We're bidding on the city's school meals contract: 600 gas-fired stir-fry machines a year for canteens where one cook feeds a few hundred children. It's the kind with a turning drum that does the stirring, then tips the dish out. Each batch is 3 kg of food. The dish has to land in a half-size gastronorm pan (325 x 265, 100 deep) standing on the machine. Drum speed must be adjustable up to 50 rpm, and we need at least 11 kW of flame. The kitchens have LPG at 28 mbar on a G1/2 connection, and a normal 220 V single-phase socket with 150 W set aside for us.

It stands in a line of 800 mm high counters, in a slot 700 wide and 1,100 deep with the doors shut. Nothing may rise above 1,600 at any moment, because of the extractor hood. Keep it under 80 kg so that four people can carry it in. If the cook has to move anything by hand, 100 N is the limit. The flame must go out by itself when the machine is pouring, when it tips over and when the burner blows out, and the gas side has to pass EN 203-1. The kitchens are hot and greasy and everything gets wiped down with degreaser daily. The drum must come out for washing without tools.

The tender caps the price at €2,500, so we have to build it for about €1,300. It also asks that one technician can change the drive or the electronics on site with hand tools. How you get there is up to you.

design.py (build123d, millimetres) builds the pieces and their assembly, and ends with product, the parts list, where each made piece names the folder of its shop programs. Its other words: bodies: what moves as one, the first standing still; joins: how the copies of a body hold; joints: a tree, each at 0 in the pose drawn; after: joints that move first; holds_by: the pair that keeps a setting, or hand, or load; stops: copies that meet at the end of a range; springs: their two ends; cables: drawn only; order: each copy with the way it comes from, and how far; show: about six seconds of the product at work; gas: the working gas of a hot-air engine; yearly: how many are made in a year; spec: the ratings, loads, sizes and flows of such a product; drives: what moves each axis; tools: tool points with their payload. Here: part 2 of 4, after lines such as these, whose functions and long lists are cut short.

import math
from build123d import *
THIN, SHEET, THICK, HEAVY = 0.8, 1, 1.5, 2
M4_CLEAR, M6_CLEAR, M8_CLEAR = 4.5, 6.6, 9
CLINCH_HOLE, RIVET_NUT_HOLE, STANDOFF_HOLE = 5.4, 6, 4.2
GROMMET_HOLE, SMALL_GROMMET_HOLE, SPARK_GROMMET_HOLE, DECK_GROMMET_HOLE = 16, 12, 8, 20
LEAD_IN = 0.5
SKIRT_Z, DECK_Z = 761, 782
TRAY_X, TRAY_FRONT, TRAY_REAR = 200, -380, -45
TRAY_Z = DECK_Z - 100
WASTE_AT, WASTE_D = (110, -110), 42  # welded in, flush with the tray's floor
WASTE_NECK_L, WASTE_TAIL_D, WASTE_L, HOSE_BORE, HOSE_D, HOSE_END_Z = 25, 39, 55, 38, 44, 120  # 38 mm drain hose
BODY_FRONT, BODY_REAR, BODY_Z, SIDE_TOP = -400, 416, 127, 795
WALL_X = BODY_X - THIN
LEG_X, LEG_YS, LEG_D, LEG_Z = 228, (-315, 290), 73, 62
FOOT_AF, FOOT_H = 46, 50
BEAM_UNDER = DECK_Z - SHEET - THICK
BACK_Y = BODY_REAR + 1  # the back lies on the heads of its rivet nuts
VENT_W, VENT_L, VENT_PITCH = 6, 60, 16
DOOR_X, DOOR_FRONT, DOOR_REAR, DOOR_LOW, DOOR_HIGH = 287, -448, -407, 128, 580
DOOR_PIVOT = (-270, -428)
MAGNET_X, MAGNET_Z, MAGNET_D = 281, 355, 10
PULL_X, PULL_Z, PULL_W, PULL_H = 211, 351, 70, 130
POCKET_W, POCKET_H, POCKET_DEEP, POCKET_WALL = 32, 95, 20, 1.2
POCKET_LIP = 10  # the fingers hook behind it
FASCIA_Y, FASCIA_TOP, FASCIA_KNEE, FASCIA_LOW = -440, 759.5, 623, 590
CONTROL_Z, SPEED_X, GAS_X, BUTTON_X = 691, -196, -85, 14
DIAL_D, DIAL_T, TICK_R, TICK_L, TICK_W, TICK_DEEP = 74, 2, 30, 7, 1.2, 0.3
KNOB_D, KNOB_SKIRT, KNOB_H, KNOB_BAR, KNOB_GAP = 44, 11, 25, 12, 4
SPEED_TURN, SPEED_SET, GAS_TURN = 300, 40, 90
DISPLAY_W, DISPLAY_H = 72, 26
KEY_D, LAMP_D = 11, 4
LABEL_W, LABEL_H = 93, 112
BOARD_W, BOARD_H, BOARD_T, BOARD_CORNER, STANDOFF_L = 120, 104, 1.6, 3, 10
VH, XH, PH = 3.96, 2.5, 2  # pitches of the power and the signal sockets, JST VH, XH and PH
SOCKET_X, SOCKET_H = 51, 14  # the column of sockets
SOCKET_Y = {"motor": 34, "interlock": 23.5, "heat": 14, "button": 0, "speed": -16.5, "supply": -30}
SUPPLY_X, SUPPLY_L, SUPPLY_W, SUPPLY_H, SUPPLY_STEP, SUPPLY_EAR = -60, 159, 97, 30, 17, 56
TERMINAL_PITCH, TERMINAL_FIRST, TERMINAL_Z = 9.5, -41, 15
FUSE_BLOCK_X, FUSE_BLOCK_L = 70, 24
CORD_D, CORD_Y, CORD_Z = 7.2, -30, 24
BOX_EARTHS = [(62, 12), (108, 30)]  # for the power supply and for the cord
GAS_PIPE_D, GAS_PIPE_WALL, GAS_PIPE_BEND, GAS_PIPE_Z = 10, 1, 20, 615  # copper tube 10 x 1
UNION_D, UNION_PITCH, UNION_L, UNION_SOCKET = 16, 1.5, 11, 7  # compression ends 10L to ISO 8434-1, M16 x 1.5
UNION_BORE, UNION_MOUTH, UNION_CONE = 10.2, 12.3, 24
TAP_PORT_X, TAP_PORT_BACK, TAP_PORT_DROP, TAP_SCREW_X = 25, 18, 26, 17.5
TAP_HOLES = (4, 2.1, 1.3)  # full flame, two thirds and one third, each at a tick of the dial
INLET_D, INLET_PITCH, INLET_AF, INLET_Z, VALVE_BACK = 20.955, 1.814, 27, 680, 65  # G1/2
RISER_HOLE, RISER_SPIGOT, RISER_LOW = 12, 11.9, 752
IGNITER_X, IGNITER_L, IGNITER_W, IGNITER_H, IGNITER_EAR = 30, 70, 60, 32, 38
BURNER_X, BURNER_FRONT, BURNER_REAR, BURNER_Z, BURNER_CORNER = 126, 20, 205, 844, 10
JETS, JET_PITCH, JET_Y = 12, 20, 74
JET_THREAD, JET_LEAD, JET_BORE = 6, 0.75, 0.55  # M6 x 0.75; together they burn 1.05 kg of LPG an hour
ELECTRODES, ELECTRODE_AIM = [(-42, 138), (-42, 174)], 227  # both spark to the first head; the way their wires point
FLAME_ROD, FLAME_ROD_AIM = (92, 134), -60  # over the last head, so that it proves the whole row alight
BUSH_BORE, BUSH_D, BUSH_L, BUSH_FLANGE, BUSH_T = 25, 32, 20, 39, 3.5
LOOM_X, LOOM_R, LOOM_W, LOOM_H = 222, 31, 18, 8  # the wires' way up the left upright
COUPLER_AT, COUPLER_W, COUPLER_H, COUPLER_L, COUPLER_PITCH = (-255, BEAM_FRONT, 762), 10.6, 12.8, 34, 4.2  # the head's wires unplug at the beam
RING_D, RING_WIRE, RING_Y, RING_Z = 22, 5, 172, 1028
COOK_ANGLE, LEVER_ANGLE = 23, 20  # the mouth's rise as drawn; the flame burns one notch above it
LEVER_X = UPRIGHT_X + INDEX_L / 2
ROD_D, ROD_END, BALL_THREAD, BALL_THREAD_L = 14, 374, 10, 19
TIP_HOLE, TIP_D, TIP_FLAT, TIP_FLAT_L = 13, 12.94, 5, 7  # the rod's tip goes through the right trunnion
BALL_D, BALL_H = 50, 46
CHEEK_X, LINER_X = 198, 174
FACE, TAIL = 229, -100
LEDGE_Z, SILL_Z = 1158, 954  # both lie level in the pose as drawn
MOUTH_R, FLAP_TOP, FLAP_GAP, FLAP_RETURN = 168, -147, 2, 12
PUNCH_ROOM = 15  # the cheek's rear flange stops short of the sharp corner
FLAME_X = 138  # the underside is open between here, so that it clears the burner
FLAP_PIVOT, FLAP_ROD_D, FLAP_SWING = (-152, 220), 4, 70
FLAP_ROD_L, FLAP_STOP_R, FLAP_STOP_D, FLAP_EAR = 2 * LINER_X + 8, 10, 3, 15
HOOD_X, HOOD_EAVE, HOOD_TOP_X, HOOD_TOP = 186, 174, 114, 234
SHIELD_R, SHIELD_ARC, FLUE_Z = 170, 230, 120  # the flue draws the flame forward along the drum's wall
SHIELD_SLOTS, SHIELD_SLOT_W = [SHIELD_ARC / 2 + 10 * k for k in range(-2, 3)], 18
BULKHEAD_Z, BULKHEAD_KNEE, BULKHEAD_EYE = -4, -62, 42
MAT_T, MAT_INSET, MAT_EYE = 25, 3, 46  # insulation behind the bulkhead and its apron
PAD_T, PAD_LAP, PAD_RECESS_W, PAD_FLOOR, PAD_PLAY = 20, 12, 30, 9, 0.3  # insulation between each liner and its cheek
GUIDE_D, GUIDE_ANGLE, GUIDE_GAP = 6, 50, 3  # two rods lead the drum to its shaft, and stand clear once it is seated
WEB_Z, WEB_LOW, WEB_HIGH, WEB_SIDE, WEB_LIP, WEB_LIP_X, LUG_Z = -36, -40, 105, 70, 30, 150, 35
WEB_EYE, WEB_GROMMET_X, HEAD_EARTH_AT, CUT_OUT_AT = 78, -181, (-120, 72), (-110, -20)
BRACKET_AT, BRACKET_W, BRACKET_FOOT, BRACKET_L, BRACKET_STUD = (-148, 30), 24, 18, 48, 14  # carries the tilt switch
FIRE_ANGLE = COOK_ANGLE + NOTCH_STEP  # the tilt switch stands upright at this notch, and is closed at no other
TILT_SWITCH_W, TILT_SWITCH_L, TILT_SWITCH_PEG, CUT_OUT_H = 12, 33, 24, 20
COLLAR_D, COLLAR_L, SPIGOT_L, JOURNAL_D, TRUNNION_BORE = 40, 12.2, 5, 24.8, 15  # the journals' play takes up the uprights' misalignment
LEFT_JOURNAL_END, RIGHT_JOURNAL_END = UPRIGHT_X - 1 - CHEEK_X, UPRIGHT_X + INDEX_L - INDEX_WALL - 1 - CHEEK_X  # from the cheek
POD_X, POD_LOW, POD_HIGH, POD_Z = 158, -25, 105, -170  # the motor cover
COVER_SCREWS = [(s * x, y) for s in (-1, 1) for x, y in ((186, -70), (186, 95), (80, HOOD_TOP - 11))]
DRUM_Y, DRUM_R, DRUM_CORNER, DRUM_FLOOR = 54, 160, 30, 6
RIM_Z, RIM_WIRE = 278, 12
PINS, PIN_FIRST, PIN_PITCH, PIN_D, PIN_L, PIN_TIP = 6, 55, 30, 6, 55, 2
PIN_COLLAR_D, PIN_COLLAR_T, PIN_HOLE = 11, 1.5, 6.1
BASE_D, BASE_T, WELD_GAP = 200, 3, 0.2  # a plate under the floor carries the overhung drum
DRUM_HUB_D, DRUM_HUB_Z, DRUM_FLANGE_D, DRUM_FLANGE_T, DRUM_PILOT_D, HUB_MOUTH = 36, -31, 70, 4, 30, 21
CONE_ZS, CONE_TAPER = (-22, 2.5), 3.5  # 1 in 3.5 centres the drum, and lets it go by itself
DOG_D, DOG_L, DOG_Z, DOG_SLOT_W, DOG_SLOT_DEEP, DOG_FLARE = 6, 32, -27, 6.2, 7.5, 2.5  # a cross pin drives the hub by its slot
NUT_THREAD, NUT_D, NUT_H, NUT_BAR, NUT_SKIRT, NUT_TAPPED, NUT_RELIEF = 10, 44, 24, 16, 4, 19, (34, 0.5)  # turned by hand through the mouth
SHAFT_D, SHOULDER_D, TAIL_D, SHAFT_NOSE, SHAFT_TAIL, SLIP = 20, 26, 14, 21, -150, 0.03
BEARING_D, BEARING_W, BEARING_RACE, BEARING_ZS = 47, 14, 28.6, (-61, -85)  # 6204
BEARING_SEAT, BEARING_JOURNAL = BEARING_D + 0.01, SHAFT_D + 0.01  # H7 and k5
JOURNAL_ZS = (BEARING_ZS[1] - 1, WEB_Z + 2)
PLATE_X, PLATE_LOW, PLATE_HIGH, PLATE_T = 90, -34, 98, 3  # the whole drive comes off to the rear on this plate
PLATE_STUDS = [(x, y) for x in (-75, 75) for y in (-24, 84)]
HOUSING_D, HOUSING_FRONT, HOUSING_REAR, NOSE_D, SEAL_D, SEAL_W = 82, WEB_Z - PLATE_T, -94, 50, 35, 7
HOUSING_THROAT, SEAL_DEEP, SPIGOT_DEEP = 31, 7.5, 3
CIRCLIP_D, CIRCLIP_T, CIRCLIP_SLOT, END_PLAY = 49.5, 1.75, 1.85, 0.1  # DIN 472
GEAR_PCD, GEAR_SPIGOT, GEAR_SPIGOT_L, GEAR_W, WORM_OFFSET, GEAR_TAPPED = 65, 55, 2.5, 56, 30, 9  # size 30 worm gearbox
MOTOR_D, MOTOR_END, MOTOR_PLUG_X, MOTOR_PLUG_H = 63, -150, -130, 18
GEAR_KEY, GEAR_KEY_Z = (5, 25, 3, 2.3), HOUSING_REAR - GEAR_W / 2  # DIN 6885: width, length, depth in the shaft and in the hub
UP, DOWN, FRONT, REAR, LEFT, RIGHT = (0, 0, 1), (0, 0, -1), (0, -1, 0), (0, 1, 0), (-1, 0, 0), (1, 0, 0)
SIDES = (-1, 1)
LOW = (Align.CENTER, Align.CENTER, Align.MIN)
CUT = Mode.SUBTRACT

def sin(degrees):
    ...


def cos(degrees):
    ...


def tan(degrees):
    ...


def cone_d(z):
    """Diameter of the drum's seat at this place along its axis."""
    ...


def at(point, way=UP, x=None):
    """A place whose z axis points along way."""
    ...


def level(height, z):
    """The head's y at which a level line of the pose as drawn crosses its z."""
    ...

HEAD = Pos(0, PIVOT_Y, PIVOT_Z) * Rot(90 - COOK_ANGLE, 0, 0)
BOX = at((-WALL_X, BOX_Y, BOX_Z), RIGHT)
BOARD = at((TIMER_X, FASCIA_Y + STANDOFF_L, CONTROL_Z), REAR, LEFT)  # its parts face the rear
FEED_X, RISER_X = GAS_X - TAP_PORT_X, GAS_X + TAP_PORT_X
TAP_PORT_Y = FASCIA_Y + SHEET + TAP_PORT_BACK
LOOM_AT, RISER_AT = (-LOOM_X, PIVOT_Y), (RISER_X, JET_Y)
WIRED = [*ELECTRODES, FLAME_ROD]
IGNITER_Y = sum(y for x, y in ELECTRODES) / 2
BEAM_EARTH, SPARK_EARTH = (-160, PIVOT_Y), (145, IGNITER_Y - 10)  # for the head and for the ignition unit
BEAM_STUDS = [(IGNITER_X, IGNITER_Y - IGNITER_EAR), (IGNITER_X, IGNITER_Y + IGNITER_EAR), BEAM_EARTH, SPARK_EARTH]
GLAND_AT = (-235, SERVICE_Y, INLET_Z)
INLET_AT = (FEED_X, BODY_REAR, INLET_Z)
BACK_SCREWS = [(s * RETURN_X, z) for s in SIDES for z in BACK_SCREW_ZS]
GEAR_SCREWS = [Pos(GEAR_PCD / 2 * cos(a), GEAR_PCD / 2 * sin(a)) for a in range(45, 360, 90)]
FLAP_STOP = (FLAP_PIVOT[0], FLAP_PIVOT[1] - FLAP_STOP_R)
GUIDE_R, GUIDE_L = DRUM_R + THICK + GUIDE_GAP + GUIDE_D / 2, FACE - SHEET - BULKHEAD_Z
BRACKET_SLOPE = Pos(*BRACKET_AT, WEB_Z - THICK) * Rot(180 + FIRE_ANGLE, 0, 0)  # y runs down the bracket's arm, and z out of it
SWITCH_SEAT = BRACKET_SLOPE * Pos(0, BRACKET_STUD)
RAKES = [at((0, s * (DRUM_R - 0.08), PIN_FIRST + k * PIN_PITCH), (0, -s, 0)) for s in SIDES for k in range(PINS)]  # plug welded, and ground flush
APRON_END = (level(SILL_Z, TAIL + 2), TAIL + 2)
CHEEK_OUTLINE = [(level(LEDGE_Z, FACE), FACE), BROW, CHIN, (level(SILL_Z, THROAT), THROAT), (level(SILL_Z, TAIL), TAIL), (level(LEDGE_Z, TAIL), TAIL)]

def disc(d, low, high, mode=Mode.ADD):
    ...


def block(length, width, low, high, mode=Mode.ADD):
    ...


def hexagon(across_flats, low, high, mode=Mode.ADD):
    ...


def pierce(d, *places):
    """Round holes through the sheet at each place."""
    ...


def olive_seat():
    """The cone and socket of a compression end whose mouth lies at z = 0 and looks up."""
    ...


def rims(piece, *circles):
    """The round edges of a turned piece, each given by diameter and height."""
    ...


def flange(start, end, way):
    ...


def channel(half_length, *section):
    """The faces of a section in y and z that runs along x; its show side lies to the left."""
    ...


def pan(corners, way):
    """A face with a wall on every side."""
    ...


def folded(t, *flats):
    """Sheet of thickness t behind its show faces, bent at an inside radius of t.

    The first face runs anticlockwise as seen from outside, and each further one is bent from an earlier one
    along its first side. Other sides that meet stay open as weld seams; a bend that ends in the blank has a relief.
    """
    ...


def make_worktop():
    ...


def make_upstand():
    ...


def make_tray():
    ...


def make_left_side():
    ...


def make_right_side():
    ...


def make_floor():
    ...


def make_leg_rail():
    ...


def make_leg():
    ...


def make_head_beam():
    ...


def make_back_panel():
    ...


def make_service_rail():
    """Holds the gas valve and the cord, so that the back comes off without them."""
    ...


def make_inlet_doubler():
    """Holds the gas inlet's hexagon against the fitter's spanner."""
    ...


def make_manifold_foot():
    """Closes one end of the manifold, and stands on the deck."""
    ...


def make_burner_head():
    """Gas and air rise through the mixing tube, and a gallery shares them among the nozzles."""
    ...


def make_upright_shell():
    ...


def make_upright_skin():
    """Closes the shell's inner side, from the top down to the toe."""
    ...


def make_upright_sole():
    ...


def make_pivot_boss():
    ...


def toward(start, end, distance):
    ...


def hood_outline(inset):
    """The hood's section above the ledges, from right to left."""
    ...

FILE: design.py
def make_cradle():
    """Carries the drum's bearing housing between the two trunnions."""
    x = CHEEK_X - SHEET
    right = [(x, WEB_LOW), (x, WEB_SIDE), (WEB_LIP_X, WEB_HIGH)]
    web = [(u, v, WEB_Z) for u, v in right + [(-u, v) for u, v in right[::-1]]]
    lugs = [[(s * x, WEB_LOW, WEB_Z), (s * x, WEB_SIDE, WEB_Z), (s * x, WEB_SIDE, -10), (s * x, 25, LUG_Z), (s * x, WEB_LOW, LUG_Z)] for s in SIDES]
    lips = [flange((-WEB_LIP_X, y, WEB_Z), (WEB_LIP_X, y, WEB_Z), (0, 0, -WEB_LIP)) for y in (WEB_LOW, WEB_HIGH)]
    with BuildPart() as cradle:
        add(folded(HEAVY, web[::-1], *lugs, *lips))
        pierce(BUSH_BORE + 0.1, *[at((s * x, 0, 0), RIGHT) for s in SIDES])
        pierce(WEB_EYE, (0, DRUM_Y, WEB_Z))
        pierce(6, *[(u, v, WEB_Z) for u, v in PLATE_STUDS])
        pierce(GROMMET_HOLE, (WEB_GROMMET_X, 0, WEB_Z))
        pierce(4, (*HEAD_EARTH_AT, WEB_Z))
        pierce(CLINCH_HOLE, (*CUT_OUT_AT, WEB_Z))
    return cradle.part


def make_switch_bracket():
    """Its arm stands upright at the cooking notch."""
    root = [(BRACKET_SLOPE * Pos(s * BRACKET_W / 2, 0)).position for s in SIDES]
    with BuildPart() as bracket:
        add(folded(THICK, flange(*root, (0, -BRACKET_L * cos(FIRE_ANGLE), -BRACKET_L * sin(FIRE_ANGLE))), flange(*root, (0, BRACKET_FOOT, 0))))
        pierce(4, SWITCH_SEAT)
        pierce(3, SWITCH_SEAT * Pos(0, TILT_SWITCH_PEG))
    return bracket.part


def cheek(s):
    corners = [(s * CHEEK_X, y, z) for y, z in CHEEK_OUTLINE]
    brow, _, _, throat, heel, nape = corners
    inward = (s * (LINER_X - CHEEK_X), 0, 0)
    with BuildPart() as side:
        add(folded(SHEET, corners[::s], flange(toward(throat, heel, 1), heel, inward), flange(heel, toward(nape, heel, PUNCH_ROOM), inward),
                   flange(toward(nape, brow, 0.5), toward(brow, nape, 1.5), inward)))
        pierce(BUSH_BORE + 0.1, at((s * CHEEK_X, 0, 0), RIGHT))
        pierce(CLINCH_HOLE, *[(x, y, TAIL) for x, y in COVER_SCREWS if s * x > LINER_X])
    return side.part


def make_left_cheek():
    return cheek(-1)


def make_right_cheek():
    return cheek(1)


def end_behind_bulkhead(lap):
    """Cuts a sketch of the cheek off, this far behind the bulkhead and its apron."""
    with Locations((BULKHEAD_KNEE + lap, BULKHEAD_Z - lap)):
        Polygon((0, 0), (APRON_END[0] - BULKHEAD_KNEE, APRON_END[1] - BULKHEAD_Z), (HOOD_TOP, APRON_END[1] - BULKHEAD_Z), (HOOD_TOP, 0),
                align=None, mode=CUT)


def make_cheek_liner():
    """Keeps the flame off the cheek, and carries the flap's rod."""
    with BuildPart() as liner:
        with BuildSketch(Plane.YZ):
            Polygon(*CHEEK_OUTLINE[::-1], align=None)
            offset(amount=-SHEET - 0.1, kind=Kind.INTERSECTION)
            end_behind_bulkhead(2)
            with Locations(FLAP_PIVOT):
                Circle(FLAP_ROD_D / 2 + 0.05, mode=CUT)
            with Locations(FLAP_STOP):
                Circle(FLAP_STOP_D / 2 + 0.05, mode=CUT)
        extrude(amount=THIN)
    return liner.part


def make_front_plate():
    x, (ledge, brow, chin, throat, *_) = CHEEK_X - SHEET, CHEEK_OUTLINE
    lip = FLAP_TOP + FLAP_GAP
    right = [(LINER_X, lip), (LINER_X, brow[0]), (x, brow[0]), (x, ledge[0])]
    flats = [[(u, v, FACE) for u, v in right + [(-u, v) for u, v in right[::-1]]]]
    step = tuple(toward(chin, throat, FLAP_RETURN + 2 * FLAP_GAP))[:2]
    for s in SIDES:
        flats += [[(s * LINER_X, *brow), (s * x, *brow), (s * x, *chin), (s * LINER_X, *chin)],
                  [(s * LINER_X, *chin), (s * x, *chin), (s * x, *throat), (s * FLAME_X, *throat), (s * FLAME_X, *step), (s * LINER_X, *step)]]
    with BuildPart() as plate:
        add(folded(SHEET, *flats))
        pierce(2 * MOUTH_R, (0, DRUM_Y, FACE))
    return plate.part


def make_flap():
    """Hangs on its rod, and swings clear of the burner when the head pours."""
    x, (_, brow, chin, throat, *_) = LINER_X - FLAP_GAP, CHEEK_OUTLINE
    strip = channel(x, tuple(toward(chin, throat, FLAP_RETURN))[:2], chin, brow, (FLAP_TOP, FACE))
    y, z = FLAP_PIVOT
    ear = [(FLAP_TOP, FACE), (brow[0] + 3, FACE), (brow[0] + 3, z - FLAP_EAR), (y + FLAP_EAR, z - FLAP_EAR), (y + FLAP_EAR, z + 2), (FLAP_TOP, z + 5)]
    with BuildPart() as flap:
        add(folded(SHEET, *strip, *[[(s * x, *corner) for corner in ear] for s in SIDES]))
        with BuildSketch(Plane.YZ):
            with Locations(FLAP_PIVOT):
                Circle(FLAP_ROD_D / 2 + 0.15)
                SlotArc(Edge.make_circle(FLAP_STOP_R, start_angle=-89.4, end_angle=FLAP_SWING - 90.6), FLAP_STOP_D + 0.2)  # ends the swing both ways
        extrude(amount=x, both=True, mode=CUT)
    return flap.part


def make_flap_rod():
    with BuildPart() as rod:
        Cylinder(FLAP_ROD_D / 2, FLAP_ROD_L)
    return rod.part


def make_hood():
    flats = [flange((-HOOD_TOP_X, HOOD_TOP, TAIL), (-HOOD_TOP_X, HOOD_TOP, FACE), (2 * HOOD_TOP_X, 0, 0))]
    for s in SIDES:
        eave = [(s * HOOD_X, HOOD_EAVE, z) for z in (TAIL, FACE)]
        flats += [[(s * HOOD_TOP_X, HOOD_TOP, TAIL), (s * HOOD_TOP_X, HOOD_TOP, FACE), *eave[::-1]],
                  [*eave, *[(s * HOOD_X, level(LEDGE_Z, z), z) for z in (FACE, TAIL)]]]
    with BuildPart() as hood:
        add(folded(SHEET, *flats, flange((18 - HOOD_TOP_X, HOOD_TOP, TAIL), (HOOD_TOP_X - 18, HOOD_TOP, TAIL), (0, -21, 0))))
        pierce(CLINCH_HOLE, *[(x, y, TAIL) for x, y in COVER_SCREWS if y > HOOD_EAVE])
        with BuildSketch(Plane.XZ.offset(-HOOD_TOP)):  # flue slots
            with Locations((0, FLUE_Z)):
                with GridLocations(VENT_PITCH, 0, 11, 1):
                    SlotOverall(VENT_L, VENT_W + 2, rotation=90)
        extrude(amount=SHEET, mode=CUT)
    return hood.part


def make_hood_front():
    outline, ledge = hood_outline(SHEET + 0.1), level(LEDGE_Z, FACE)
    with BuildPart() as front:
        with BuildSketch():
            Polygon(*outline, (outline[-1][0], ledge), (outline[0][0], ledge), align=None)
            with Locations((0, DRUM_Y)):
                Circle(MOUTH_R, mode=CUT)
        extrude(amount=-SHEET)
    return front.part


def make_heat_shield():
    """Leads the flame round the drum, and keeps it off the hood."""
    with BuildPart() as shield:
        with BuildSketch(Plane.XZ):
            with Locations((SHIELD_R, BULKHEAD_Z)):
                Rectangle(THIN, FACE - SHEET - BULKHEAD_Z, align=(Align.MIN, Align.MIN))
        revolve(axis=Axis.Z, revolution_arc=SHIELD_ARC)
        with Locations(*[Rot(0, 0, angle) * Pos(SHIELD_R, 0) for angle in SHIELD_SLOTS]):
            block(4, SHIELD_SLOT_W, FLUE_Z - VENT_L / 2, FLUE_Z + VENT_L / 2, CUT)
    return shield.part


def make_guide_rod():
    with BuildPart() as rod:
        disc(GUIDE_D, 0, GUIDE_L)
    return rod.part


def make_bulkhead():
    """Parts the fire from the drive; at the cooking notch its apron ends behind the burner, and turns the flames to the drum."""
    outline, ledge = hood_outline(SHEET + 0.1), level(LEDGE_Z, BULKHEAD_Z - SHEET)
    right = [(LINER_X, BULKHEAD_KNEE), (LINER_X, ledge), (outline[0][0], ledge)]
    wall = [(x, y, BULKHEAD_Z) for x, y in right + outline + [(-x, y) for x, y in right[::-1]]]
    run = (0, APRON_END[0] - BULKHEAD_KNEE, APRON_END[1] - BULKHEAD_Z)
    with BuildPart() as bulkhead:
        add(folded(THIN, wall, flange(wall[0], wall[-1], run)))
        pierce(BULKHEAD_EYE, (0, DRUM_Y, BULKHEAD_Z))
    return bulkhead.part


def make_rear_cover():
    sill, ledge = level(SILL_Z, TAIL), level(LEDGE_Z, TAIL)
    right = [(CHEEK_X - SHEET, sill), (CHEEK_X - SHEET, ledge), (HOOD_X, ledge)]
    with BuildPart() as cover:
        with BuildSketch():
            Polygon(*right, *hood_outline(0), *[(-x, y) for x, y in right[::-1]], align=None)
            with Locations((0, (POD_LOW + POD_HIGH) / 2)):
                RectangleRounded(2 * POD_X - 6, POD_HIGH - POD_LOW - 6, 3, mode=CUT)
            with Locations(*COVER_SCREWS):
                Circle(M4_CLEAR / 2, mode=CUT)
            with Locations((0, POD_HIGH + 45)):  # air comes in through the motor cover, away from the burner, and leaves here
                with GridLocations(VENT_PITCH, 0, 16, 1):
                    SlotOverall(VENT_L - 10, VENT_W + 2, rotation=90, mode=CUT)
        extrude(amount=-THIN)
    return cover.part


def make_motor_cover():
    back = [(-POD_X, POD_HIGH, POD_Z), (POD_X, POD_HIGH, POD_Z), (POD_X, POD_LOW, POD_Z), (-POD_X, POD_LOW, POD_Z)]
    with BuildPart() as cover:
        add(folded(THIN, *pan(back, (0, 0, TAIL - THIN - POD_Z))))
        with BuildSketch(Plane.XY.offset(POD_Z)):
            with Locations((0, (POD_LOW + POD_HIGH) / 2)):
                with GridLocations(VENT_PITCH, 0, 16, 1):
                    SlotOverall(VENT_L + 40, VENT_W + 2, rotation=90)
        extrude(amount=THIN, mode=CUT)
    return cover.part


def trunnion(length):
    disc(BUSH_BORE, -SPIGOT_L, 0)
    disc(COLLAR_D, 0, COLLAR_L)
    disc(JOURNAL_D, COLLAR_L, length)


def make_left_trunnion():
    length = LEFT_JOURNAL_END
    with BuildPart() as pin:
        trunnion(length)
        Hole(TRUNNION_BORE / 2)
        chamfer(rims(pin, (BUSH_BORE, -SPIGOT_L), (JOURNAL_D, length), (TRUNNION_BORE, -SPIGOT_L), (TRUNNION_BORE, length)), 1)
    return pin.part


def make_right_trunnion():
    length = RIGHT_JOURNAL_END
    with BuildPart() as pin:
        trunnion(length)
        chamfer(rims(pin, (BUSH_BORE, -SPIGOT_L), (JOURNAL_D, length)), 1)
        with Locations(at((0, 0, LEVER_X - CHEEK_X), RIGHT)):
            Hole(TIP_HOLE / 2, JOURNAL_D)
        disc(6, LEVER_X - CHEEK_X, length, CUT)  # M6, reached through the index housing's eye
    return pin.part


# Drum and its drive

def keyseat(key, d, z):
    width, length, depth, _ = key
    with BuildSketch(Plane(at((d / 2 - depth, 0, z), RIGHT)), mode=Mode.PRIVATE) as seat:
        SlotOverall(length, width, rotation=90)
    extrude(seat.sketch, amount=width, mode=CUT)


def keyway(key, d, low, high):
    width, _, _, depth = key
    with Locations(((d / 2 + depth) / 2, 0)):
        block(d / 2 + depth, width, low, high, CUT)


def make_drive_plate():
    with BuildPart() as plate:
        with BuildSketch():
            with Locations((0, (PLATE_LOW + PLATE_HIGH) / 2)):
                RectangleRounded(2 * PLATE_X, PLATE_HIGH - PLATE_LOW, 8)
            with Locations((0, DRUM_Y)):
                Circle(NOSE_D / 2 + 0.1, mode=CUT)
                with Locations(*GEAR_SCREWS):
                    Circle(M6_CLEAR / 2, mode=CUT)
            with Locations(*PLATE_STUDS):
                Circle(M6_CLEAR / 2, mode=CUT)
        extrude(amount=PLATE_T)
    return plate.part


def make_bearing_housing():
    floor, clip = BEARING_ZS[0] + BEARING_W, BEARING_ZS[1] - END_PLAY
    with BuildPart() as housing:
        disc(HOUSING_D, HOUSING_REAR, HOUSING_FRONT)
        disc(NOSE_D, HOUSING_FRONT, WEB_Z)
        disc(HOUSING_THROAT, HOUSING_REAR, WEB_Z, CUT)
        disc(SEAL_D, WEB_Z - SEAL_DEEP, WEB_Z, CUT)
        disc(BEARING_SEAT, HOUSING_REAR, floor, CUT)
        disc(CIRCLIP_D, clip - CIRCLIP_SLOT, clip, CUT)
        disc(GEAR_SPIGOT, HOUSING_REAR, HOUSING_REAR + SPIGOT_DEEP, CUT)
        chamfer(rims(housing, (NOSE_D, WEB_Z), (SEAL_D, WEB_Z), (HOUSING_D, HOUSING_REAR), (GEAR_SPIGOT, HOUSING_REAR),
                     (BEARING_SEAT, HOUSING_REAR + SPIGOT_DEEP)), LEAD_IN)
        with Locations(*GEAR_SCREWS):
            disc(M6_CLEAR, HOUSING_REAR, HOUSING_FRONT, CUT)
    return housing.part


def taper(low, high, mode=Mode.ADD):
    with Locations((0, 0, low)):
        Cone(cone_d(low) / 2, cone_d(high) / 2, high - low, align=LOW, mode=mode)


def make_drum_shaft():
    seat_end, step = JOURNAL_ZS
    with BuildPart() as shaft:
        disc(TAIL_D - SLIP, SHAFT_TAIL, seat_end)
        disc(BEARING_JOURNAL, seat_end, step)
        disc(SHOULDER_D, BEARING_ZS[1] + BEARING_W, BEARING_ZS[0])
        disc(SHAFT_D - SLIP, step, CONE_ZS[0])
        taper(*CONE_ZS)
        disc(NUT_THREAD, CONE_ZS[1], SHAFT_NOSE)  # M10
        chamfer(rims(shaft, (TAIL_D - SLIP, SHAFT_TAIL), (BEARING_JOURNAL, seat_end), (NUT_THREAD, SHAFT_NOSE)), 1)
        keyseat(GEAR_KEY, TAIL_D, GEAR_KEY_Z)
        with Locations(at((0, 0, DOG_Z), RIGHT)):
            Hole(DOG_D / 2, SHAFT_D)
    return shaft.part


def make_drum_hub():
    top, half = DRUM_FLOOR + THICK, DOG_SLOT_W / 2
    slot = [(half + DOG_FLARE, 0), (half, DOG_FLARE), (half, DOG_SLOT_DEEP)]
    with BuildPart() as hub:
        disc(DRUM_HUB_D, DRUM_HUB_Z, DRUM_FLOOR)
        disc(DRUM_FLANGE_D, DRUM_FLOOR - DRUM_FLANGE_T, DRUM_FLOOR)
        disc(DRUM_PILOT_D, DRUM_FLOOR, top)  # centres it in the floor for welding
        disc(HUB_MOUTH, DRUM_HUB_Z, CONE_ZS[0] + 1, CUT)
        taper(CONE_ZS[0] + 1, top, CUT)
        chamfer(rims(hub, (HUB_MOUTH, DRUM_HUB_Z), (DRUM_HUB_D, DRUM_HUB_Z)), 1)
        with BuildSketch(Plane.YZ):
            with Locations((0, DRUM_HUB_Z)):
                Polygon(*slot, *[(-y, z) for y, z in slot[::-1]], align=None)
        extrude(amount=DRUM_HUB_D, both=True, mode=CUT)
    return hub.part


def make_drum_base():
    with BuildPart() as base:
        with BuildSketch():
            Circle(BASE_D / 2)
            Circle((DRUM_FLANGE_D + WELD_GAP) / 2, mode=CUT)
        extrude(amount=-BASE_T)
    return base.part


def make_drum_nut():
    """Bears on its rim, which closes the floor and springs enough to keep the cone drawn tight."""
    relief_d, relief_deep = NUT_RELIEF
    with BuildPart() as nut:
        disc(NUT_D, 0, NUT_H)
        chamfer(rims(nut, (NUT_D, NUT_H)), 3)
        with Locations(*[(0, s * (NUT_BAR + NUT_D) / 2) for s in SIDES]):
            block(NUT_D, NUT_D, NUT_SKIRT, NUT_H, CUT)
        disc(relief_d, 0, relief_deep, CUT)
        disc(NUT_THREAD, 0, NUT_TAPPED, CUT)  # M10
    return nut.part


DRUM_DEEP = RIM_Z - DRUM_FLOOR - THICK  # from the inside of the floor to the middle of the rim
RIM_R = DRUM_R + THICK + RIM_WIRE / 2


def make_drum():
    eye = (DRUM_PILOT_D + WELD_GAP) / 2
    with BuildPart() as drum:
        with BuildSketch(Plane.XZ):
            with BuildLine():
                for out in (0, THICK):  # the inside and the outside: floor, corner, wall and the lip over the rim
                    r, lip = DRUM_R + out, RIM_R - DRUM_R - out
                    Line((eye, -out), (DRUM_R - DRUM_CORNER, -out))
                    CenterArc((DRUM_R - DRUM_CORNER, DRUM_CORNER), DRUM_CORNER + out, -90, 90)
                    Line((r, DRUM_CORNER), (r, DRUM_DEEP))
                    CenterArc((RIM_R, DRUM_DEEP), lip, 90, 90)
                Line((eye, 0), (eye, -THICK))
                Line((RIM_R, DRUM_DEEP + RIM_WIRE / 2), (RIM_R, DRUM_DEEP + RIM_WIRE / 2 + THICK))
            make_face()
        revolve(axis=Axis.Z)
        pierce(PIN_HOLE, *[Pos(0, 0, -DRUM_FLOOR - THICK) * place for place in RAKES])
    return drum.part


def make_drum_rim():
    with BuildPart() as rim:
        with BuildSketch(Plane.XZ):
            with Locations((RIM_R, 0)):
                Circle(RIM_WIRE / 2)
        revolve(axis=Axis.Z)
    return rim.part


def make_rake_pin():
    with BuildPart() as pin:
        disc(PIN_D, -THICK, PIN_L)
        disc(PIN_COLLAR_D, 0, PIN_COLLAR_T)
        fillet(rims(pin, (PIN_D, PIN_L)), PIN_TIP)
    return pin.part


# Bought: standard parts

def make_cap_screw(d, length):
    head = {5: 8.5, 6: 10}[d]
    with BuildPart() as screw:
        disc(head, 0, d)
        disc(d, -length, 0)
        chamfer(rims(screw, (head, d), (d, -length)), d / 12)
        hexagon(d - 1, d / 2, d, CUT)
    return screw.part


def make_button_screw(length):
    with BuildPart() as screw:  # M4
        disc(7.6, 0, 2.2)
        fillet(rims(screw, (7.6, 2.2)), 1.8)
        disc(4, -length, 0)
        hexagon(2.5, 0.9, 2.2, CUT)
    return screw.part


def make_thumb_screw(length):
    with BuildPart() as screw:  # M3, DIN 464
        disc(12, 5, 7.5)
        disc(6, 0, 5)
        disc(3, -length, 0)
        chamfer(rims(screw, (12, 5), (12, 7.5), (3, -length)), 0.3)
    return screw.part


def make_hexagon_bolt(length):
    with BuildPart() as bolt:  # M8
        hexagon(13, 0, 5.3)
        disc(8, -length, 0)
        chamfer(rims(bolt, (8, -length)), 0.7)
    return bolt.part


def make_set_screw(d, length):
    with BuildPart() as screw:
        disc(d, -length, 0)
        chamfer(rims(screw, (d, -length)), 0.8)
        hexagon(d / 2, -0.4 * length, 0, CUT)
    return screw.part


def make_shoulder_screw(length):
    with BuildPart() as screw:  # ISO 7379, shoulder 8, M6
        disc(13, length, length + 5.5)
        disc(8, 0, length)
        disc(4.5, -2.5, 0)
        disc(6, -11, -2.5)
        chamfer(rims(screw, (13, length + 5.5), (6, -11)), 0.5)
        hexagon(4, length + 2.2, length + 5.5, CUT)
    return screw.part


def make_nut(d, across_flats, height):
    with BuildPart() as nut:
        hexagon(across_flats, 0, height)
        Hole(d / 2)
    return nut.part


def make_flange_nut(d):
    across_flats, height, rim, edge = {4: (7, 4.6, 10, 0.8), 6: (10, 6, 14.2, 1.1)}[d]
    with BuildPart() as nut:  # DIN 6923
        hexagon(across_flats, 0, height)
        disc(rim, 0, edge)
        Hole(d / 2)
    return nut.part


def make_ring(bore, d, height):
    with BuildPart() as ring:
        disc(d, 0, height)
        Hole(bore / 2)
    return ring.part


def make_pin(d, length):
    with BuildPart() as pin:
        disc(d, 0, length)
        chamfer(rims(pin, (d, length)), 0.4)
    return pin.part


def make_dowel(d, length):
    with BuildPart() as pin:  # ISO 2338
        Cylinder(d / 2, length, align=LOW)
        chamfer(pin.edges().filter_by(GeomType.CIRCLE), d / 10)
    return pin.part


def make_spring_pin(d, length):
    with BuildPart() as pin:  # ISO 8752
        disc(d, 0, length)
        chamfer(pin.edges().filter_by(GeomType.CIRCLE), 0.4)
        Hole(0.3 * d, length)
        with Locations((d / 2, 0)):
            block(d, 0.12 * d, 0, length, CUT)
    return pin.part


def make_clinch_nut():
    with BuildPart() as nut:  # M4
        disc(7.9, 0, 2)
        disc(CLINCH_HOLE, -0.9, 0)
        Hole(2)
    return nut.part


def make_rivet_nut():
    with BuildPart() as nut:  # M4
        disc(9, 0, 1)
        disc(5.9, -10, 0)
        Hole(2)
        disc(4.7, -5.5, 1, CUT)
    return nut.part


def make_bush(bore, d, length, flange_d, flange_t):
    with BuildPart() as bush:
        disc(d, flange_t - length, 0)
        disc(flange_d, 0, flange_t)
        Hole(bore / 2)
        chamfer(rims(bush, (d, flange_t - length), (bore, flange_t)), flange_t / 6 + 0.1)
    return bush.part


def make_key(key):
    width, length, *_ = key
    with BuildPart() as piece:
        with BuildSketch():
            SlotOverall(length, width)
        extrude(amount=width)
        chamfer(piece.edges().filter_by(Plane.XY), 0.3)
    return piece.part


def make_shaft_seal():
    r, outer = SHAFT_D / 2, SEAL_D / 2
    with BuildPart() as seal:
        with BuildSketch(Plane.XZ):
            Polygon((outer - 0.5, 0), (outer, 0.7), (outer, SEAL_W), (outer - 2, SEAL_W), (outer - 2, 2), (r + 2.4, 2), (r + 2.4, 6.6),
                    (r + 1.6, 6.6), (r, 5), (r + 1.5, 2), (r + 1.5, 0), align=None)
        revolve(axis=Axis.Z)
    return seal.part


def make_circlip():
    with BuildPart() as clip:
        with BuildSketch():
            Circle(CIRCLIP_D / 2)
            with Locations((0, -0.9)):
                Circle(CIRCLIP_D / 2 - 3.5, mode=CUT)
            with Locations((-6.6, -20.4), (6.6, -20.4)):
                Circle(2.9)
                Circle(1.25, mode=CUT)
            Rectangle(7.3, CIRCLIP_D, align=(Align.CENTER, Align.MAX), mode=CUT)
        extrude(amount=CIRCLIP_T)
    return clip.part


def make_grommet(hole, bore, panel):
    r = hole / 2
    with BuildPart() as grommet:
        with BuildSketch(Plane.XZ):  # a flange in front, and a tapered lip that pushes through
            Polygon((bore / 2, 2), (r + 2.5, 2), (r + 2.5, 0), (r, 0), (r, -panel), (r + 0.8, -panel), (r - 0.5, -panel - 2), (bore / 2, -panel - 2), align=None)
        revolve(axis=Axis.Z)
        fillet(rims(grommet, (bore, 2), (hole + 5, 2), (bore, -panel - 2)), 0.6)
    return grommet.part


def make_oval_grommet():
    with BuildPart() as grommet:
        for grow, low, high in ((1.4, 0, 1.5), (0, -THICK, 0), (0.6, -THICK - 1.2, -THICK)):
            with BuildSketch(Plane.XY.offset(low)):
                SlotOverall(LOOM_W + 2 * grow, LOOM_H + 2 * grow)
                SlotOverall(LOOM_W - 3, LOOM_H - 3, mode=CUT)
            extrude(amount=high - low)
    return grommet.part


def make_wire_saddle():
    with BuildPart() as saddle:
        block(38, 25, 0, 2)
        with BuildSketch(Plane.XZ):
            with Locations((0, 16)):
                RectangleRounded(36, 31, 3)
                RectangleRounded(33, 28, 1.5, mode=CUT)
        extrude(amount=3, both=True)
    return saddle.part


def make_insulation():
    """Folded at the bulkhead's knee."""
    x, back, end = LINER_X - MAT_INSET, BULKHEAD_Z - THIN, APRON_END[1] + MAT_INSET
    slope = math.atan2(BULKHEAD_KNEE - APRON_END[0], BULKHEAD_Z - APRON_END[1])
    knee = BULKHEAD_KNEE + THIN / math.cos(slope) - THIN * math.tan(slope)
    outer, inner = [[(knee + t / math.cos(slope) - (back - z) * math.tan(slope), z) for z in (back - t, end)] for t in (0, MAT_T)]
    with BuildPart() as mat:
        with BuildSketch(Plane.YZ) as section:
            Polygon((HOOD_TOP, back), *outer, *inner[::-1], (HOOD_TOP, back - MAT_T), align=None)
            fillet(section.vertices().sort_by_distance((*outer[0], 0))[0], THIN)
        extrude(amount=x, both=True)
        with BuildSketch():
            Polygon(*hood_outline(MAT_INSET), (-HOOD_X, -HOOD_TOP), (HOOD_X, -HOOD_TOP), align=None)
            with Locations((0, DRUM_Y)):
                Circle(MAT_EYE / 2, mode=CUT)
        extrude(amount=TAIL, mode=Mode.INTERSECT)
    return mat.part


def cheek_insulation(s):
    """Keeps the liner's heat from the wires, the trunnion and the drive; it is pared down where the trunnion ends."""
    face = s * (LINER_X + THIN)
    with BuildPart() as pad:
        with BuildSketch(Plane.YZ.offset(face)):
            Polygon(*CHEEK_OUTLINE[::-1], align=None)
            offset(amount=-MAT_INSET, kind=Kind.INTERSECTION)
            end_behind_bulkhead(PAD_LAP)
            for place, d in ((FLAP_PIVOT, FLAP_ROD_D), (FLAP_STOP, FLAP_STOP_D)):  # it sits on the ends of the flap's rod and stop pin
                with Locations(place):
                    Circle(d / 2 + PAD_PLAY, mode=CUT)
        extrude(amount=s * PAD_T)
        with BuildSketch(Plane.YZ.offset(face + s * PAD_FLOOR)):
            SlotCenterPoint((PAD_RECESS_W * sin(COOK_ANGLE), -PAD_RECESS_W * cos(COOK_ANGLE)), (0, 0), PAD_RECESS_W)
        extrude(amount=s * PAD_T, mode=CUT)
    return pad.part


def make_left_cheek_insulation():
    return cheek_insulation(-1)


def make_right_cheek_insulation():
    return cheek_insulation(1)


def make_gland():
    with BuildPart() as gland:  # M16
        disc(16, -8, 0)
        hexagon(19, 0, 3.5)
        disc(15.2, 3.5, 5.5)
        disc(21.2, 5.5, 25)
        fillet(rims(gland, (21.2, 25)), 4)
        Hole(CORD_D / 2 + 0.1)
    return gland.part


# Bought: fittings

def make_foot():
    # The hexagon screws 25 mm out of its plug to level the machine; both are one piece here
    bore = LEG_D - 2 * THICK + 0.08  # the plug's ribs, 0.5 larger as sold, shear to the leg's bore
    with BuildPart() as foot:
        disc(FOOT_AF - 1, 0, 1.5)
        chamfer(rims(foot, (FOOT_AF - 1, 0)), 1)
        hexagon(FOOT_AF, 1.5, FOOT_H)
        disc(LEG_D - 3, FOOT_H, LEG_Z - 3)
        disc(LEG_D, LEG_Z - 3, LEG_Z)
        disc(bore, LEG_Z, LEG_Z + 35)
        chamfer(rims(foot, (LEG_D - 3, FOOT_H), (bore, LEG_Z + 35)), 2)
        disc(bore - 8, LEG_Z, LEG_Z + 35, CUT)
        with PolarLocations(bore / 2, 24):
            block(1.6, 3, LEG_Z, LEG_Z + 35, CUT)
    return foot.part


def make_waste():
    with BuildPart() as waste:
        disc(WASTE_D, -WASTE_NECK_L, 0)
        disc(56, -SHEET - 2, -SHEET)  # the collar under the tray
        disc(WASTE_TAIL_D, -WASTE_L, -WASTE_NECK_L)
        with Locations((0, 0, -WASTE_L)):  # the barb
            Cone(WASTE_TAIL_D / 2, WASTE_TAIL_D / 2 + 0.5, 6, align=LOW)
        disc(32, -WASTE_L, -1.5, CUT)
        with PolarLocations(10, 6):
            Hole(3, 2)
        Hole(3, 2)
    return waste.part


def make_hose_clip():
    bore = HOSE_D  # drawn tight over the tail, it squeezes the hose's wall by a sixth
    with BuildPart() as clip:
        disc(bore + 1.4, 0, 9)
        with Locations(at((0, -bore / 2 - 5, 4.5), RIGHT)):
            disc(9, -9, 9)
            disc(7, 9, 14)
        disc(bore, 0, 9, CUT)
    return clip.part


def make_door_pull():
    outer_w, outer_h = POCKET_W + 2 * (POCKET_LIP + POCKET_WALL), POCKET_H + 2 * POCKET_WALL
    with BuildPart() as pull:
        block(PULL_W, PULL_H, 0, 2)
        fillet(pull.edges().filter_by(Axis.Z), 2)
        block(outer_w, outer_h, -POCKET_DEEP, 0)
        with BuildSketch(Plane.XZ):  # barbs behind the door's skin
            Polygon((outer_w / 2 + 0.6, -THIN), (-outer_w / 2 - 0.6, -THIN), (-outer_w / 2, -5), (outer_w / 2, -5), align=None)
        extrude(amount=10, both=True)
        block(POCKET_W, POCKET_H, 0, 2, CUT)
        block(POCKET_W + 2 * POCKET_LIP, POCKET_H, POCKET_WALL - POCKET_DEEP, 0, CUT)
    return pull.part

def make_door_magnet():
    with BuildPart() as magnet:
        disc(MAGNET_D, 0, BODY_FRONT - DOOR_REAR)
        disc(4, -8, 0)
    return magnet.part


def make_label():
    with BuildPart() as label:
        block(LABEL_W, LABEL_H, 0, 0.3)
    return label.part


def make_holder_ring():
    with BuildPart() as ring:
        Torus(RING_D / 2, RING_WIRE / 2)
    return ring.part


def make_ball():
    with BuildPart() as ball:
        with Locations((0, 0, BALL_H - BALL_D / 2)):
            Sphere(BALL_D / 2)
        split(bisect_by=Plane.XY)
        disc(14, 0, 16.5, CUT)
    return ball.part


def make_ball_insert():
    with BuildPart() as insert:
        disc(14, 0, 16.5)
        disc(BALL_THREAD, 0, 15, CUT)
    return insert.part


# Bought: controls

def d_shaft(d, across_flat, low, high, flat_from, mode=Mode.ADD):
    with BuildPart(mode=Mode.PRIVATE) as shaft:
        disc(d, low, high)
        with Locations((across_flat, 0)):
            block(d, d, flat_from, high, CUT)
    add(shaft.part, mode=mode)


def make_knob(d, across_flat):
    with BuildPart() as knob:
        Cone(KNOB_D / 2, KNOB_D / 2 - 2, KNOB_SKIRT, align=LOW)
        with BuildSketch(Plane.XY.offset(KNOB_SKIRT)):
            Circle(KNOB_D / 2 - 2)
            Rectangle(KNOB_BAR, KNOB_D, mode=Mode.INTERSECT)
        extrude(amount=KNOB_H - KNOB_SKIRT)
        fillet(knob.edges().group_by(Axis.Z)[-1], 2)
        disc(KNOB_D - 20, 0, 4, CUT)
        d_shaft(d, across_flat, 0, 15, 5, CUT)
    return knob.part


def make_potentiometer_body():
    with BuildPart() as body:
        disc(16.5, -8.5, 0)
        with Locations((0, -6.25)):
            block(14, 12.5, -3.3, -1.9)
        with Locations(*[(x, -8.75) for x in (-5, 0, 5)]):
            block(2.2, 17.5, -3.8, -3.3)
        disc(7, 0, 7)
        with Locations((7.8, 0)):
            block(0.9, 2.4, -0.5, 1.5)
        disc(6.1, -1.5, 7, CUT)
    return body.part


def make_potentiometer_shaft():
    with BuildPart() as shaft:
        d_shaft(6, 4.5, -1.4, 20, 10)
    return shaft.part


def make_button_body():
    with BuildPart() as body:
        disc(25, 0, 2.2)
        chamfer(rims(body, (25, 2.2)), 0.8)
        disc(22, -16, 0)
        disc(20, -30, -16)
        with Locations((-5.5, 0), (0, 0), (5.5, 0), (0, -5.5), (0, 5.5)):
            block(0.5, 2.8, -37, -30)
        disc(17.2, -3.4, 2.2, CUT)
        disc(21, 1.2, 2.2, CUT)
    return body.part


def make_key_switch():
    with BuildPart() as key:
        block(12, 12, 0, 4)
        disc(KEY_D, 4, STANDOFF_L + DIAL_T)
        fillet(key.edges().group_by(Axis.Z)[-1], 0.5)
    return key.part


def make_lamp():
    top = STANDOFF_L + DIAL_T - 0.3
    with BuildPart() as lamp:
        disc(LAMP_D, 0, top - 4.5)
        disc(3, top - 4.5, top)
        fillet(rims(lamp, (3, top)), 1.4)
    return lamp.part


def make_display():
    with BuildPart() as display:
        block(DISPLAY_W, DISPLAY_H, 0, 8.4)
    return display.part


def make_socket(poles, pitch):
    """A board socket with its keyed plug pushed in."""
    with BuildPart() as socket:
        block(2 * pitch + 0.6, poles * pitch + (2.4 if pitch < 3 else 0), 0, 7)
        block(pitch + 2.4, poles * pitch, 7, SOCKET_H)
        with Locations((pitch / 2 + 1.2, 0)):
            block(1.4, 2, 7, SOCKET_H - 2)
    return socket.part


def make_coupler():
    """A wire-to-wire socket that snaps into the beam, with the head's keyed plug pushed in from behind."""
    with BuildPart() as coupler:
        block(COUPLER_W, COUPLER_H, -COUPLER_L / 2, 8)
        block(COUPLER_W + 5, COUPLER_H, -1.5, 0)
        block(COUPLER_W - 1, COUPLER_W - 1, 8, COUPLER_L / 2)
        with Locations((0, COUPLER_W / 2)):  # the plug's latch
            block(3.4, 2, 8, COUPLER_L / 2 - 1)
        with BuildSketch(Plane.XZ):  # barbs behind the beam's lip
            Polygon((-COUPLER_W / 2 - 0.6, THICK), (COUPLER_W / 2 + 0.6, THICK), (COUPLER_W / 2, 6), (-COUPLER_W / 2, 6), align=None)
        extrude(amount=2, both=True)
    return coupler.part


# Bought: gas

def union_end(place):
    """A male compression end that points along the place's z axis."""
    with Locations(place):
        disc(UNION_D + 2, -16, -UNION_L)
        disc(UNION_D, -UNION_L, 0)
        olive_seat()


def make_tap_body():
    with BuildPart() as body:
        with BuildSketch():
            SlotOverall(2 * TAP_SCREW_X + 10, 10)
        extrude(amount=-6)
        disc(26, -35, 0)
        with Locations((0, 0, -TAP_PORT_BACK)):
            Box(2 * TAP_PORT_X + 16, 20, 16)
        for s in SIDES:
            union_end(at((s * TAP_PORT_X, -TAP_PORT_DROP, -TAP_PORT_BACK), FRONT))
        with Locations(*[at((s * TAP_PORT_X, 0, -TAP_PORT_BACK), FRONT) for s in SIDES]):
            disc(8, -3, TAP_PORT_DROP, CUT)
        with Locations(at((0, 0, -TAP_PORT_BACK), RIGHT)):
            disc(TAP_HOLES[0], -TAP_PORT_X, TAP_PORT_X, CUT)
        disc(14.1, -26.1, -3.9, CUT)
        disc(8.1, -4, 0, CUT)
        pierce(4, *[(s * TAP_SCREW_X, 0, -3) for s in SIDES])
    return body.part


def make_tap_plug():
    with BuildPart() as plug:
        disc(14, -26, -4)
        d_shaft(8, 6.5, -4, 20, 10)
        for step, d in enumerate(TAP_HOLES):
            with Locations(Rot(0, 0, step * GAS_TURN / len(TAP_HOLES)) * at((0, 0, -TAP_PORT_BACK), REAR)):
                Hole(d / 2, 10)
    return plug.part


def make_solenoid_valve():
    """Its inlet passes through the service rail at z = 0, its outlet points down."""
    with BuildPart() as valve:
        disc(INLET_D, 0, 25)
        hexagon(INLET_AF, -12, 0)
        disc(19, 18 - VALVE_BACK, -12)
        block(36, 20, -VALVE_BACK - 18, 18 - VALVE_BACK)
        union_end(at((0, -TAP_PORT_DROP, -VALVE_BACK), FRONT))
        with Locations(at((0, 0, -VALVE_BACK), REAR)):
            disc(34, 10, 55)  # the coil
            disc(8, -TAP_PORT_DROP, 3, CUT)
        disc(12, -VALVE_BACK - 4, 25, CUT)
    return valve.part


def make_union_nut():
    bite = 3.5
    with BuildPart() as nut:
        hexagon(19, -8, 7)
        disc(UNION_D, -8, 2, CUT)
        disc(UNION_MOUTH, 0, 2)  # the olive, which the nut drives into the cone
        with Locations((0, 0, -bite)):
            Cone(UNION_MOUTH / 2 - bite * tan(UNION_CONE / 2), UNION_MOUTH / 2, bite, align=LOW)
        disc(GAS_PIPE_D, -8, 7, CUT)
    return nut.part


def make_gas_jet():
    with BuildPart() as jet:
        disc(JET_THREAD, -4.5, 0)
        hexagon(7, 0, 2.5)
        with Locations((0, 0, 2.5)):
            Cone(3.15, 2.1, 1, align=LOW)
        disc(3, -4.5, 2, CUT)
        disc(JET_BORE, 2, 3.5, CUT)
    return jet.part


def make_electrode_body():
    with BuildPart() as body:
        disc(7, -25, 25)
        chamfer(body.edges().filter_by(GeomType.CIRCLE), 0.5)
        hexagon(14, 0, 4)
        disc(10, -10, 0)
        Hole(1.5)
    return body.part


def make_electrode_wire(radius, *corners):
    with BuildPart() as wire:
        with BuildLine():
            FilletPolyline((0, 0, -25), *[(x, 0, z) for x, z in corners], radius=radius)
        with BuildSketch(Plane.XY.offset(-25)):
            Circle(1.5)
        sweep()
        disc(4, -34, -25)
    return wire.part


def make_ignition_unit():
    with BuildPart() as unit:
        block(IGNITER_L, IGNITER_W, 0, IGNITER_H)
        fillet(unit.edges().filter_by(Axis.Z), 3)
        with BuildSketch():
            SlotCenterToCenter(2 * IGNITER_EAR, 14, rotation=90)
        extrude(amount=2.5)
        pierce(M4_CLEAR, *[(0, s * IGNITER_EAR) for s in SIDES])
        with Locations(*[at((s * IGNITER_L / 2, IGNITER_Y - y, IGNITER_H - 10), (s, 0, 0)) for s, (x, y) in zip((-1, -1, 1), WIRED)]):
            disc(9, 0, 8)  # sockets for the two spark leads and the flame rod's
    return unit.part


# Bought: supply and drive

SUPPLY_TERMINAL_X = (SUPPLY_L - SUPPLY_STEP) / 2


def make_power_supply():
    with BuildPart() as supply:
        with Locations((-SUPPLY_STEP / 2, 0)):
            block(SUPPLY_L - SUPPLY_STEP, SUPPLY_W, 0, SUPPLY_H)
        block(SUPPLY_L, SUPPLY_W, 0, 1.5)
        block(16, 2 * SUPPLY_EAR + 10, 0, 1.5)
        pierce(M4_CLEAR, *[(0, s * SUPPLY_EAR) for s in SIDES])
        with Locations((SUPPLY_TERMINAL_X, TERMINAL_FIRST + 3 * TERMINAL_PITCH)):  # L, N, earth, two minus, two plus
            block(SUPPLY_STEP, 7 * TERMINAL_PITCH, 1.5, TERMINAL_Z + 4)
            with GridLocations(0, TERMINAL_PITCH, 1, 7):
                disc(6.5, TERMINAL_Z + 4, TERMINAL_Z + 6.5)
        with Locations((-SUPPLY_STEP / 2, 0)):
            with GridLocations(12, 0, 10, 1):
                block(4, SUPPLY_W - 20, SUPPLY_H - 1, SUPPLY_H, CUT)
    return supply.part


def make_fuse_block():
    with BuildPart() as fuse:
        block(FUSE_BLOCK_L, 2 * TERMINAL_PITCH + 2, 0, TERMINAL_Z + 7)
        block(12, 46, 0, 3)
        pierce(M4_CLEAR, (0, -18), (0, 18))
        with Locations((0, -TERMINAL_PITCH / 2)):  # the fuse pulls out with its carrier
            block(FUSE_BLOCK_L - 2, 7, TERMINAL_Z + 7, TERMINAL_Z + 21)
    return fuse.part


RING_TAIL = 18  # from a ring terminal's stud to the mouth of its barrel


def make_ring_terminal():
    with BuildPart() as terminal:
        disc(8.5, 0, 0.8)
        with Locations((4.5, 0)):
            block(9, 3.4, 0, 0.8)
        with Locations(at((0, 0, 2.4), RIGHT)):
            disc(4.8, 7.8, RING_TAIL)
        Hole(2.15, 1)
    return terminal.part


PLUG_AT, PLUG_L = (-60, 560, 19.75), 62  # it lies behind the cabinet


def make_mains_plug():
    with BuildPart() as plug:
        disc(36.8, 0, 17.5)
        disc(39.5, 17.5, 21.5)
        with Locations((0, 0, 21.5)):
            Cone(39.5 / 2, 9, 16.5, align=LOW)
        disc(11, 38, PLUG_L)
        with Locations((-9.5, 0), (9.5, 0)):
            disc(4.8, -19, 0)
    return plug.part


WORM_Z = HOUSING_REAR - GEAR_W / 2
MOTOR_PLUG = (MOTOR_PLUG_X, DRUM_Y - WORM_OFFSET + MOTOR_D / 2 + MOTOR_PLUG_H, WORM_Z)


def make_gear_motor():
    rear = HOUSING_REAR - GEAR_W
    with BuildPart() as case:
        with Locations((0, -WORM_OFFSET / 3)):
            block(80, 100, rear, HOUSING_REAR)
        fillet(case.edges().filter_by(Axis.Z), 12)
        disc(GEAR_SPIGOT - 0.05, HOUSING_REAR, HOUSING_REAR + GEAR_SPIGOT_L)
        with Locations(at((0, -WORM_OFFSET, WORM_Z), LEFT)):
            disc(44, 36, 46)
            disc(80, 46, 58)  # the motor's flange
            disc(MOTOR_D, 58, -MOTOR_END)
        with Locations(at((MOTOR_PLUG_X, MOTOR_D / 2 - WORM_OFFSET, WORM_Z), REAR)):  # its socket, with the keyed plug pushed in
            block(16, 13, -2, 9)
            block(12, 9, 9, MOTOR_PLUG_H)
        disc(25.1, rear, HOUSING_REAR + GEAR_SPIGOT_L, CUT)
        disc(50.4, WORM_Z - 9.05, WORM_Z + 9.05, CUT)
        with Locations(*GEAR_SCREWS):
            disc(6, HOUSING_REAR - GEAR_TAPPED, HOUSING_REAR, CUT)  # M6
    return case.part


def make_gear_output():
    low, high = HOUSING_REAR - GEAR_W - 2, HOUSING_REAR + GEAR_SPIGOT_L
    with BuildPart() as sleeve:
        disc(25, low, high)
        disc(50, WORM_Z - 9, WORM_Z + 9)  # the worm wheel
        disc(TAIL_D, low, high, CUT)
        keyway(GEAR_KEY, TAIL_D, low, high)
    return sleeve.part


def make_tilt_switch():
    """It hangs by its ear, along y; the ball leaves the contacts when it leans 10 degrees, whichever way."""
    with BuildPart() as switch:
        with BuildSketch():
            Circle(TILT_SWITCH_W / 2)
            Rectangle(TILT_SWITCH_W, TILT_SWITCH_L, align=(Align.CENTER, Align.MIN))
        extrude(amount=2)
        pierce(M4_CLEAR, (0, 0))
        with Locations((0, TILT_SWITCH_L / 2 + 4)):
            block(TILT_SWITCH_W, TILT_SWITCH_L - 8, 2, TILT_SWITCH_W)
        with Locations((0, TILT_SWITCH_PEG)):
            disc(2.8, -THICK, 0)
    return switch.part


def make_cut_out():
    with BuildPart() as cut_out:
        disc(4, -6, 0)  # M4
        hexagon(17, 0, 3)
        disc(15, 3, 12)
        with Locations((-4, 0), (4, 0)):
            block(0.8, 4.8, 12, CUT_OUT_H)
    return cut_out.part


# Where the small parts go
HEAD_SEAT = BURNER_Z + THICK
ELECTRODE_PLACES = [Pos(x, y, HEAD_SEAT) * Rot(0, 0, ELECTRODE_AIM) for x, y in ELECTRODES]
FLAME_ROD_PLACE = Pos(*FLAME_ROD, HEAD_SEAT) * Rot(0, 0, FLAME_ROD_AIM)
SPARK_WIRE, FLAME_WIRE = (22, (0, 68), (26, 87), (56, 82), (82, 57), (100, 56)), (15, (0, 62), (38, 62))  # bend radius and corners
RING_PLACES = [BOX * Pos(*BOX_EARTHS[0], SHEET) * Rot(0, 0, 180), BOX * Pos(*BOX_EARTHS[1], SHEET) * Rot(0, 0, -90),
               at((*BEAM_EARTH, BEAM_UNDER), DOWN, LEFT), HEAD * at((*HEAD_EARTH_AT, WEB_Z), DOWN, LEFT), at((*SPARK_EARTH, BEAM_UNDER), DOWN, LEFT)]
CUT_OUT, COUPLER = at((*CUT_OUT_AT, WEB_Z), DOWN), at(COUPLER_AT, REAR, LEFT)
UNIONS = [at((FEED_X, TAP_PORT_Y, CONTROL_Z - TAP_PORT_DROP), DOWN), at((FEED_X, BODY_REAR - VALVE_BACK, INLET_Z - TAP_PORT_DROP), DOWN),
          at((RISER_X, TAP_PORT_Y, CONTROL_Z - TAP_PORT_DROP), DOWN), at((RISER_X, JET_Y, RISER_LOW), DOWN)]
HINGES = [at((*DOOR_PIVOT, BODY_Z)), at((*DOOR_PIVOT, FASCIA_LOW), DOWN)]
SADDLE_Z = CONTROL_Z + SOCKET_Y["interlock"]
SADDLES = [at((-160, TRAY_FRONT - SHEET, SADDLE_Z), FRONT, UP), *[at((-TRAY_X - SHEET, y, SADDLE_Z), LEFT, UP) for y in (-330, -90)],
           at((0, TRAY_REAR + SHEET, SADDLE_Z), REAR, UP), at((-WALL_X, -200, CONTROL_Z + SOCKET_Y["supply"]), RIGHT, UP)]
SOCKETS = {name: BOARD * Pos(SOCKET_X, y, BOARD_T) for name, y in SOCKET_Y.items()}

if __name__ == "__main__":
    leg, leg_rail, foot, stud, clinch_nut, rivet_nut = make_leg(), make_leg_rail(), make_foot(), make_pin(4, 10), make_clinch_nut(), make_rivet_nut()
    screw_6, screw_8, screw_12, screw_35, board_screw = *map(make_button_screw, (6, 8, 12, 35)), make_thumb_screw(6)
    nut_4, nut_6, union_nut, electrode_nut = make_flange_nut(4), make_flange_nut(6), make_union_nut(), make_nut(10, 14, 3)
    spark_grommet, box_grommet, wire_saddle = make_grommet(SPARK_GROMMET_HOLE, 3.5, SHEET), make_grommet(SMALL_GROMMET_HOLE, 8, SHEET), make_wire_saddle()
    ring_terminal, standoff, key_switch = make_ring_terminal(), make_ring(3, STANDOFF_HOLE, STANDOFF_L), make_key_switch()
    power_socket, lamp, hinge_bush, hinge_screw = make_socket(2, VH), make_lamp(), make_bush(8, 10, 5.5, 15, 1), make_shoulder_screw(16)
    manifold_foot, gas_jet, burner_head, gallery_plug = make_manifold_foot(), make_gas_jet(), make_burner_head(), make_set_screw(8, 6)
    electrode_body, electrode_wire = make_electrode_body(), make_electrode_wire(*SPARK_WIRE)
    upright_shell, upright_skin, upright_sole, pivot_boss = make_upright_shell(), make_upright_skin(), make_upright_sole(), make_pivot_boss()
    pivot_bush, bolt, washer = make_bush(BUSH_BORE, BUSH_D, BUSH_L, BUSH_FLANGE, BUSH_T), make_hexagon_bolt(12), make_ring(8.4, 16, 1.6)
    index_screw, gearbox_screw, plate_stud = make_cap_screw(5, 10), make_cap_screw(6, 65), make_pin(6, 15)
    cheek_liner, guide_rod, rake_pin = make_cheek_liner(), make_guide_rod(), make_rake_pin()
    inner_ring, outer_ring = make_ring(SHAFT_D, BEARING_RACE, BEARING_W), make_ring(BEARING_RACE + 0.1, BEARING_D, BEARING_W)
    assembly = Compound(children=[
        Location() * make_floor(),  # Floor-1
        *[Pos(0, y, BODY_Z) * leg_rail for y in LEG_YS],  # Leg rail
        *[Pos(s * LEG_X, y, LEG_Z) * leg for y in LEG_YS for s in SIDES],  # Leg
        *[Pos(s * LEG_X, y, 0) * foot for y in LEG_YS for s in SIDES],  # Foot
        Location() * make_left_side(),  # Left side-1
        Location() * make_right_side(),  # Right side-1
        Location() * make_head_beam(),  # Head beam-1
        *[at((x, y, DECK_Z - SHEET), DOWN) * stud for x, y in BEAM_STUDS],  # Beam stud
        Location() * make_worktop(),  # Worktop-1
        Location() * make_upstand(),  # Upstand-1
        Location() * make_tray(),  # Tray-1
        Pos(*WASTE_AT, TRAY_Z) * make_waste(),  # Waste-1
        Pos(*WASTE_AT, HOSE_END_Z) * make_ring(HOSE_BORE, HOSE_D, TRAY_Z - WASTE_NECK_L - HOSE_END_Z),  # Waste hose-1
        Pos(*WASTE_AT, TRAY_Z - WASTE_L + 12) * make_hose_clip(),  # Hose clip-1
        Pos(*LOOM_AT, DECK_Z) * make_grommet(DECK_GROMMET_HOLE, 16, SHEET),  # Deck grommet-1
        *[Pos(x, y, DECK_Z) * spark_grommet for x, y in WIRED],  # Spark lead grommet
        Pos(*RISER_AT, DECK_Z) * make_grommet(DECK_GROMMET_HOLE, UNION_D - 1, SHEET),  # Riser grommet-1
        *[place * wire_saddle for place in SADDLES],  # Wire saddle
        COUPLER * make_coupler(),  # Head coupler-1
        Location() * make_back_panel(),  # Back panel-1
        Location() * make_service_rail(),  # Service rail-1
        at(INLET_AT, REAR, LEFT) * make_inlet_doubler(),  # Inlet doubler-1
        *[at((x, BODY_REAR, z), REAR) * rivet_nut for x, z in BACK_SCREWS],  # Rivet nut
        *[at((x, BACK_Y + THIN, z), REAR) * screw_12 for x, z in BACK_SCREWS],  # Back screw
        at(GLAND_AT, REAR) * make_gland(),  # Cord gland-1
        at(GLAND_AT, FRONT) * Pos(0, 0, THICK) * make_nut(16, 22, 5),  # Gland nut-1
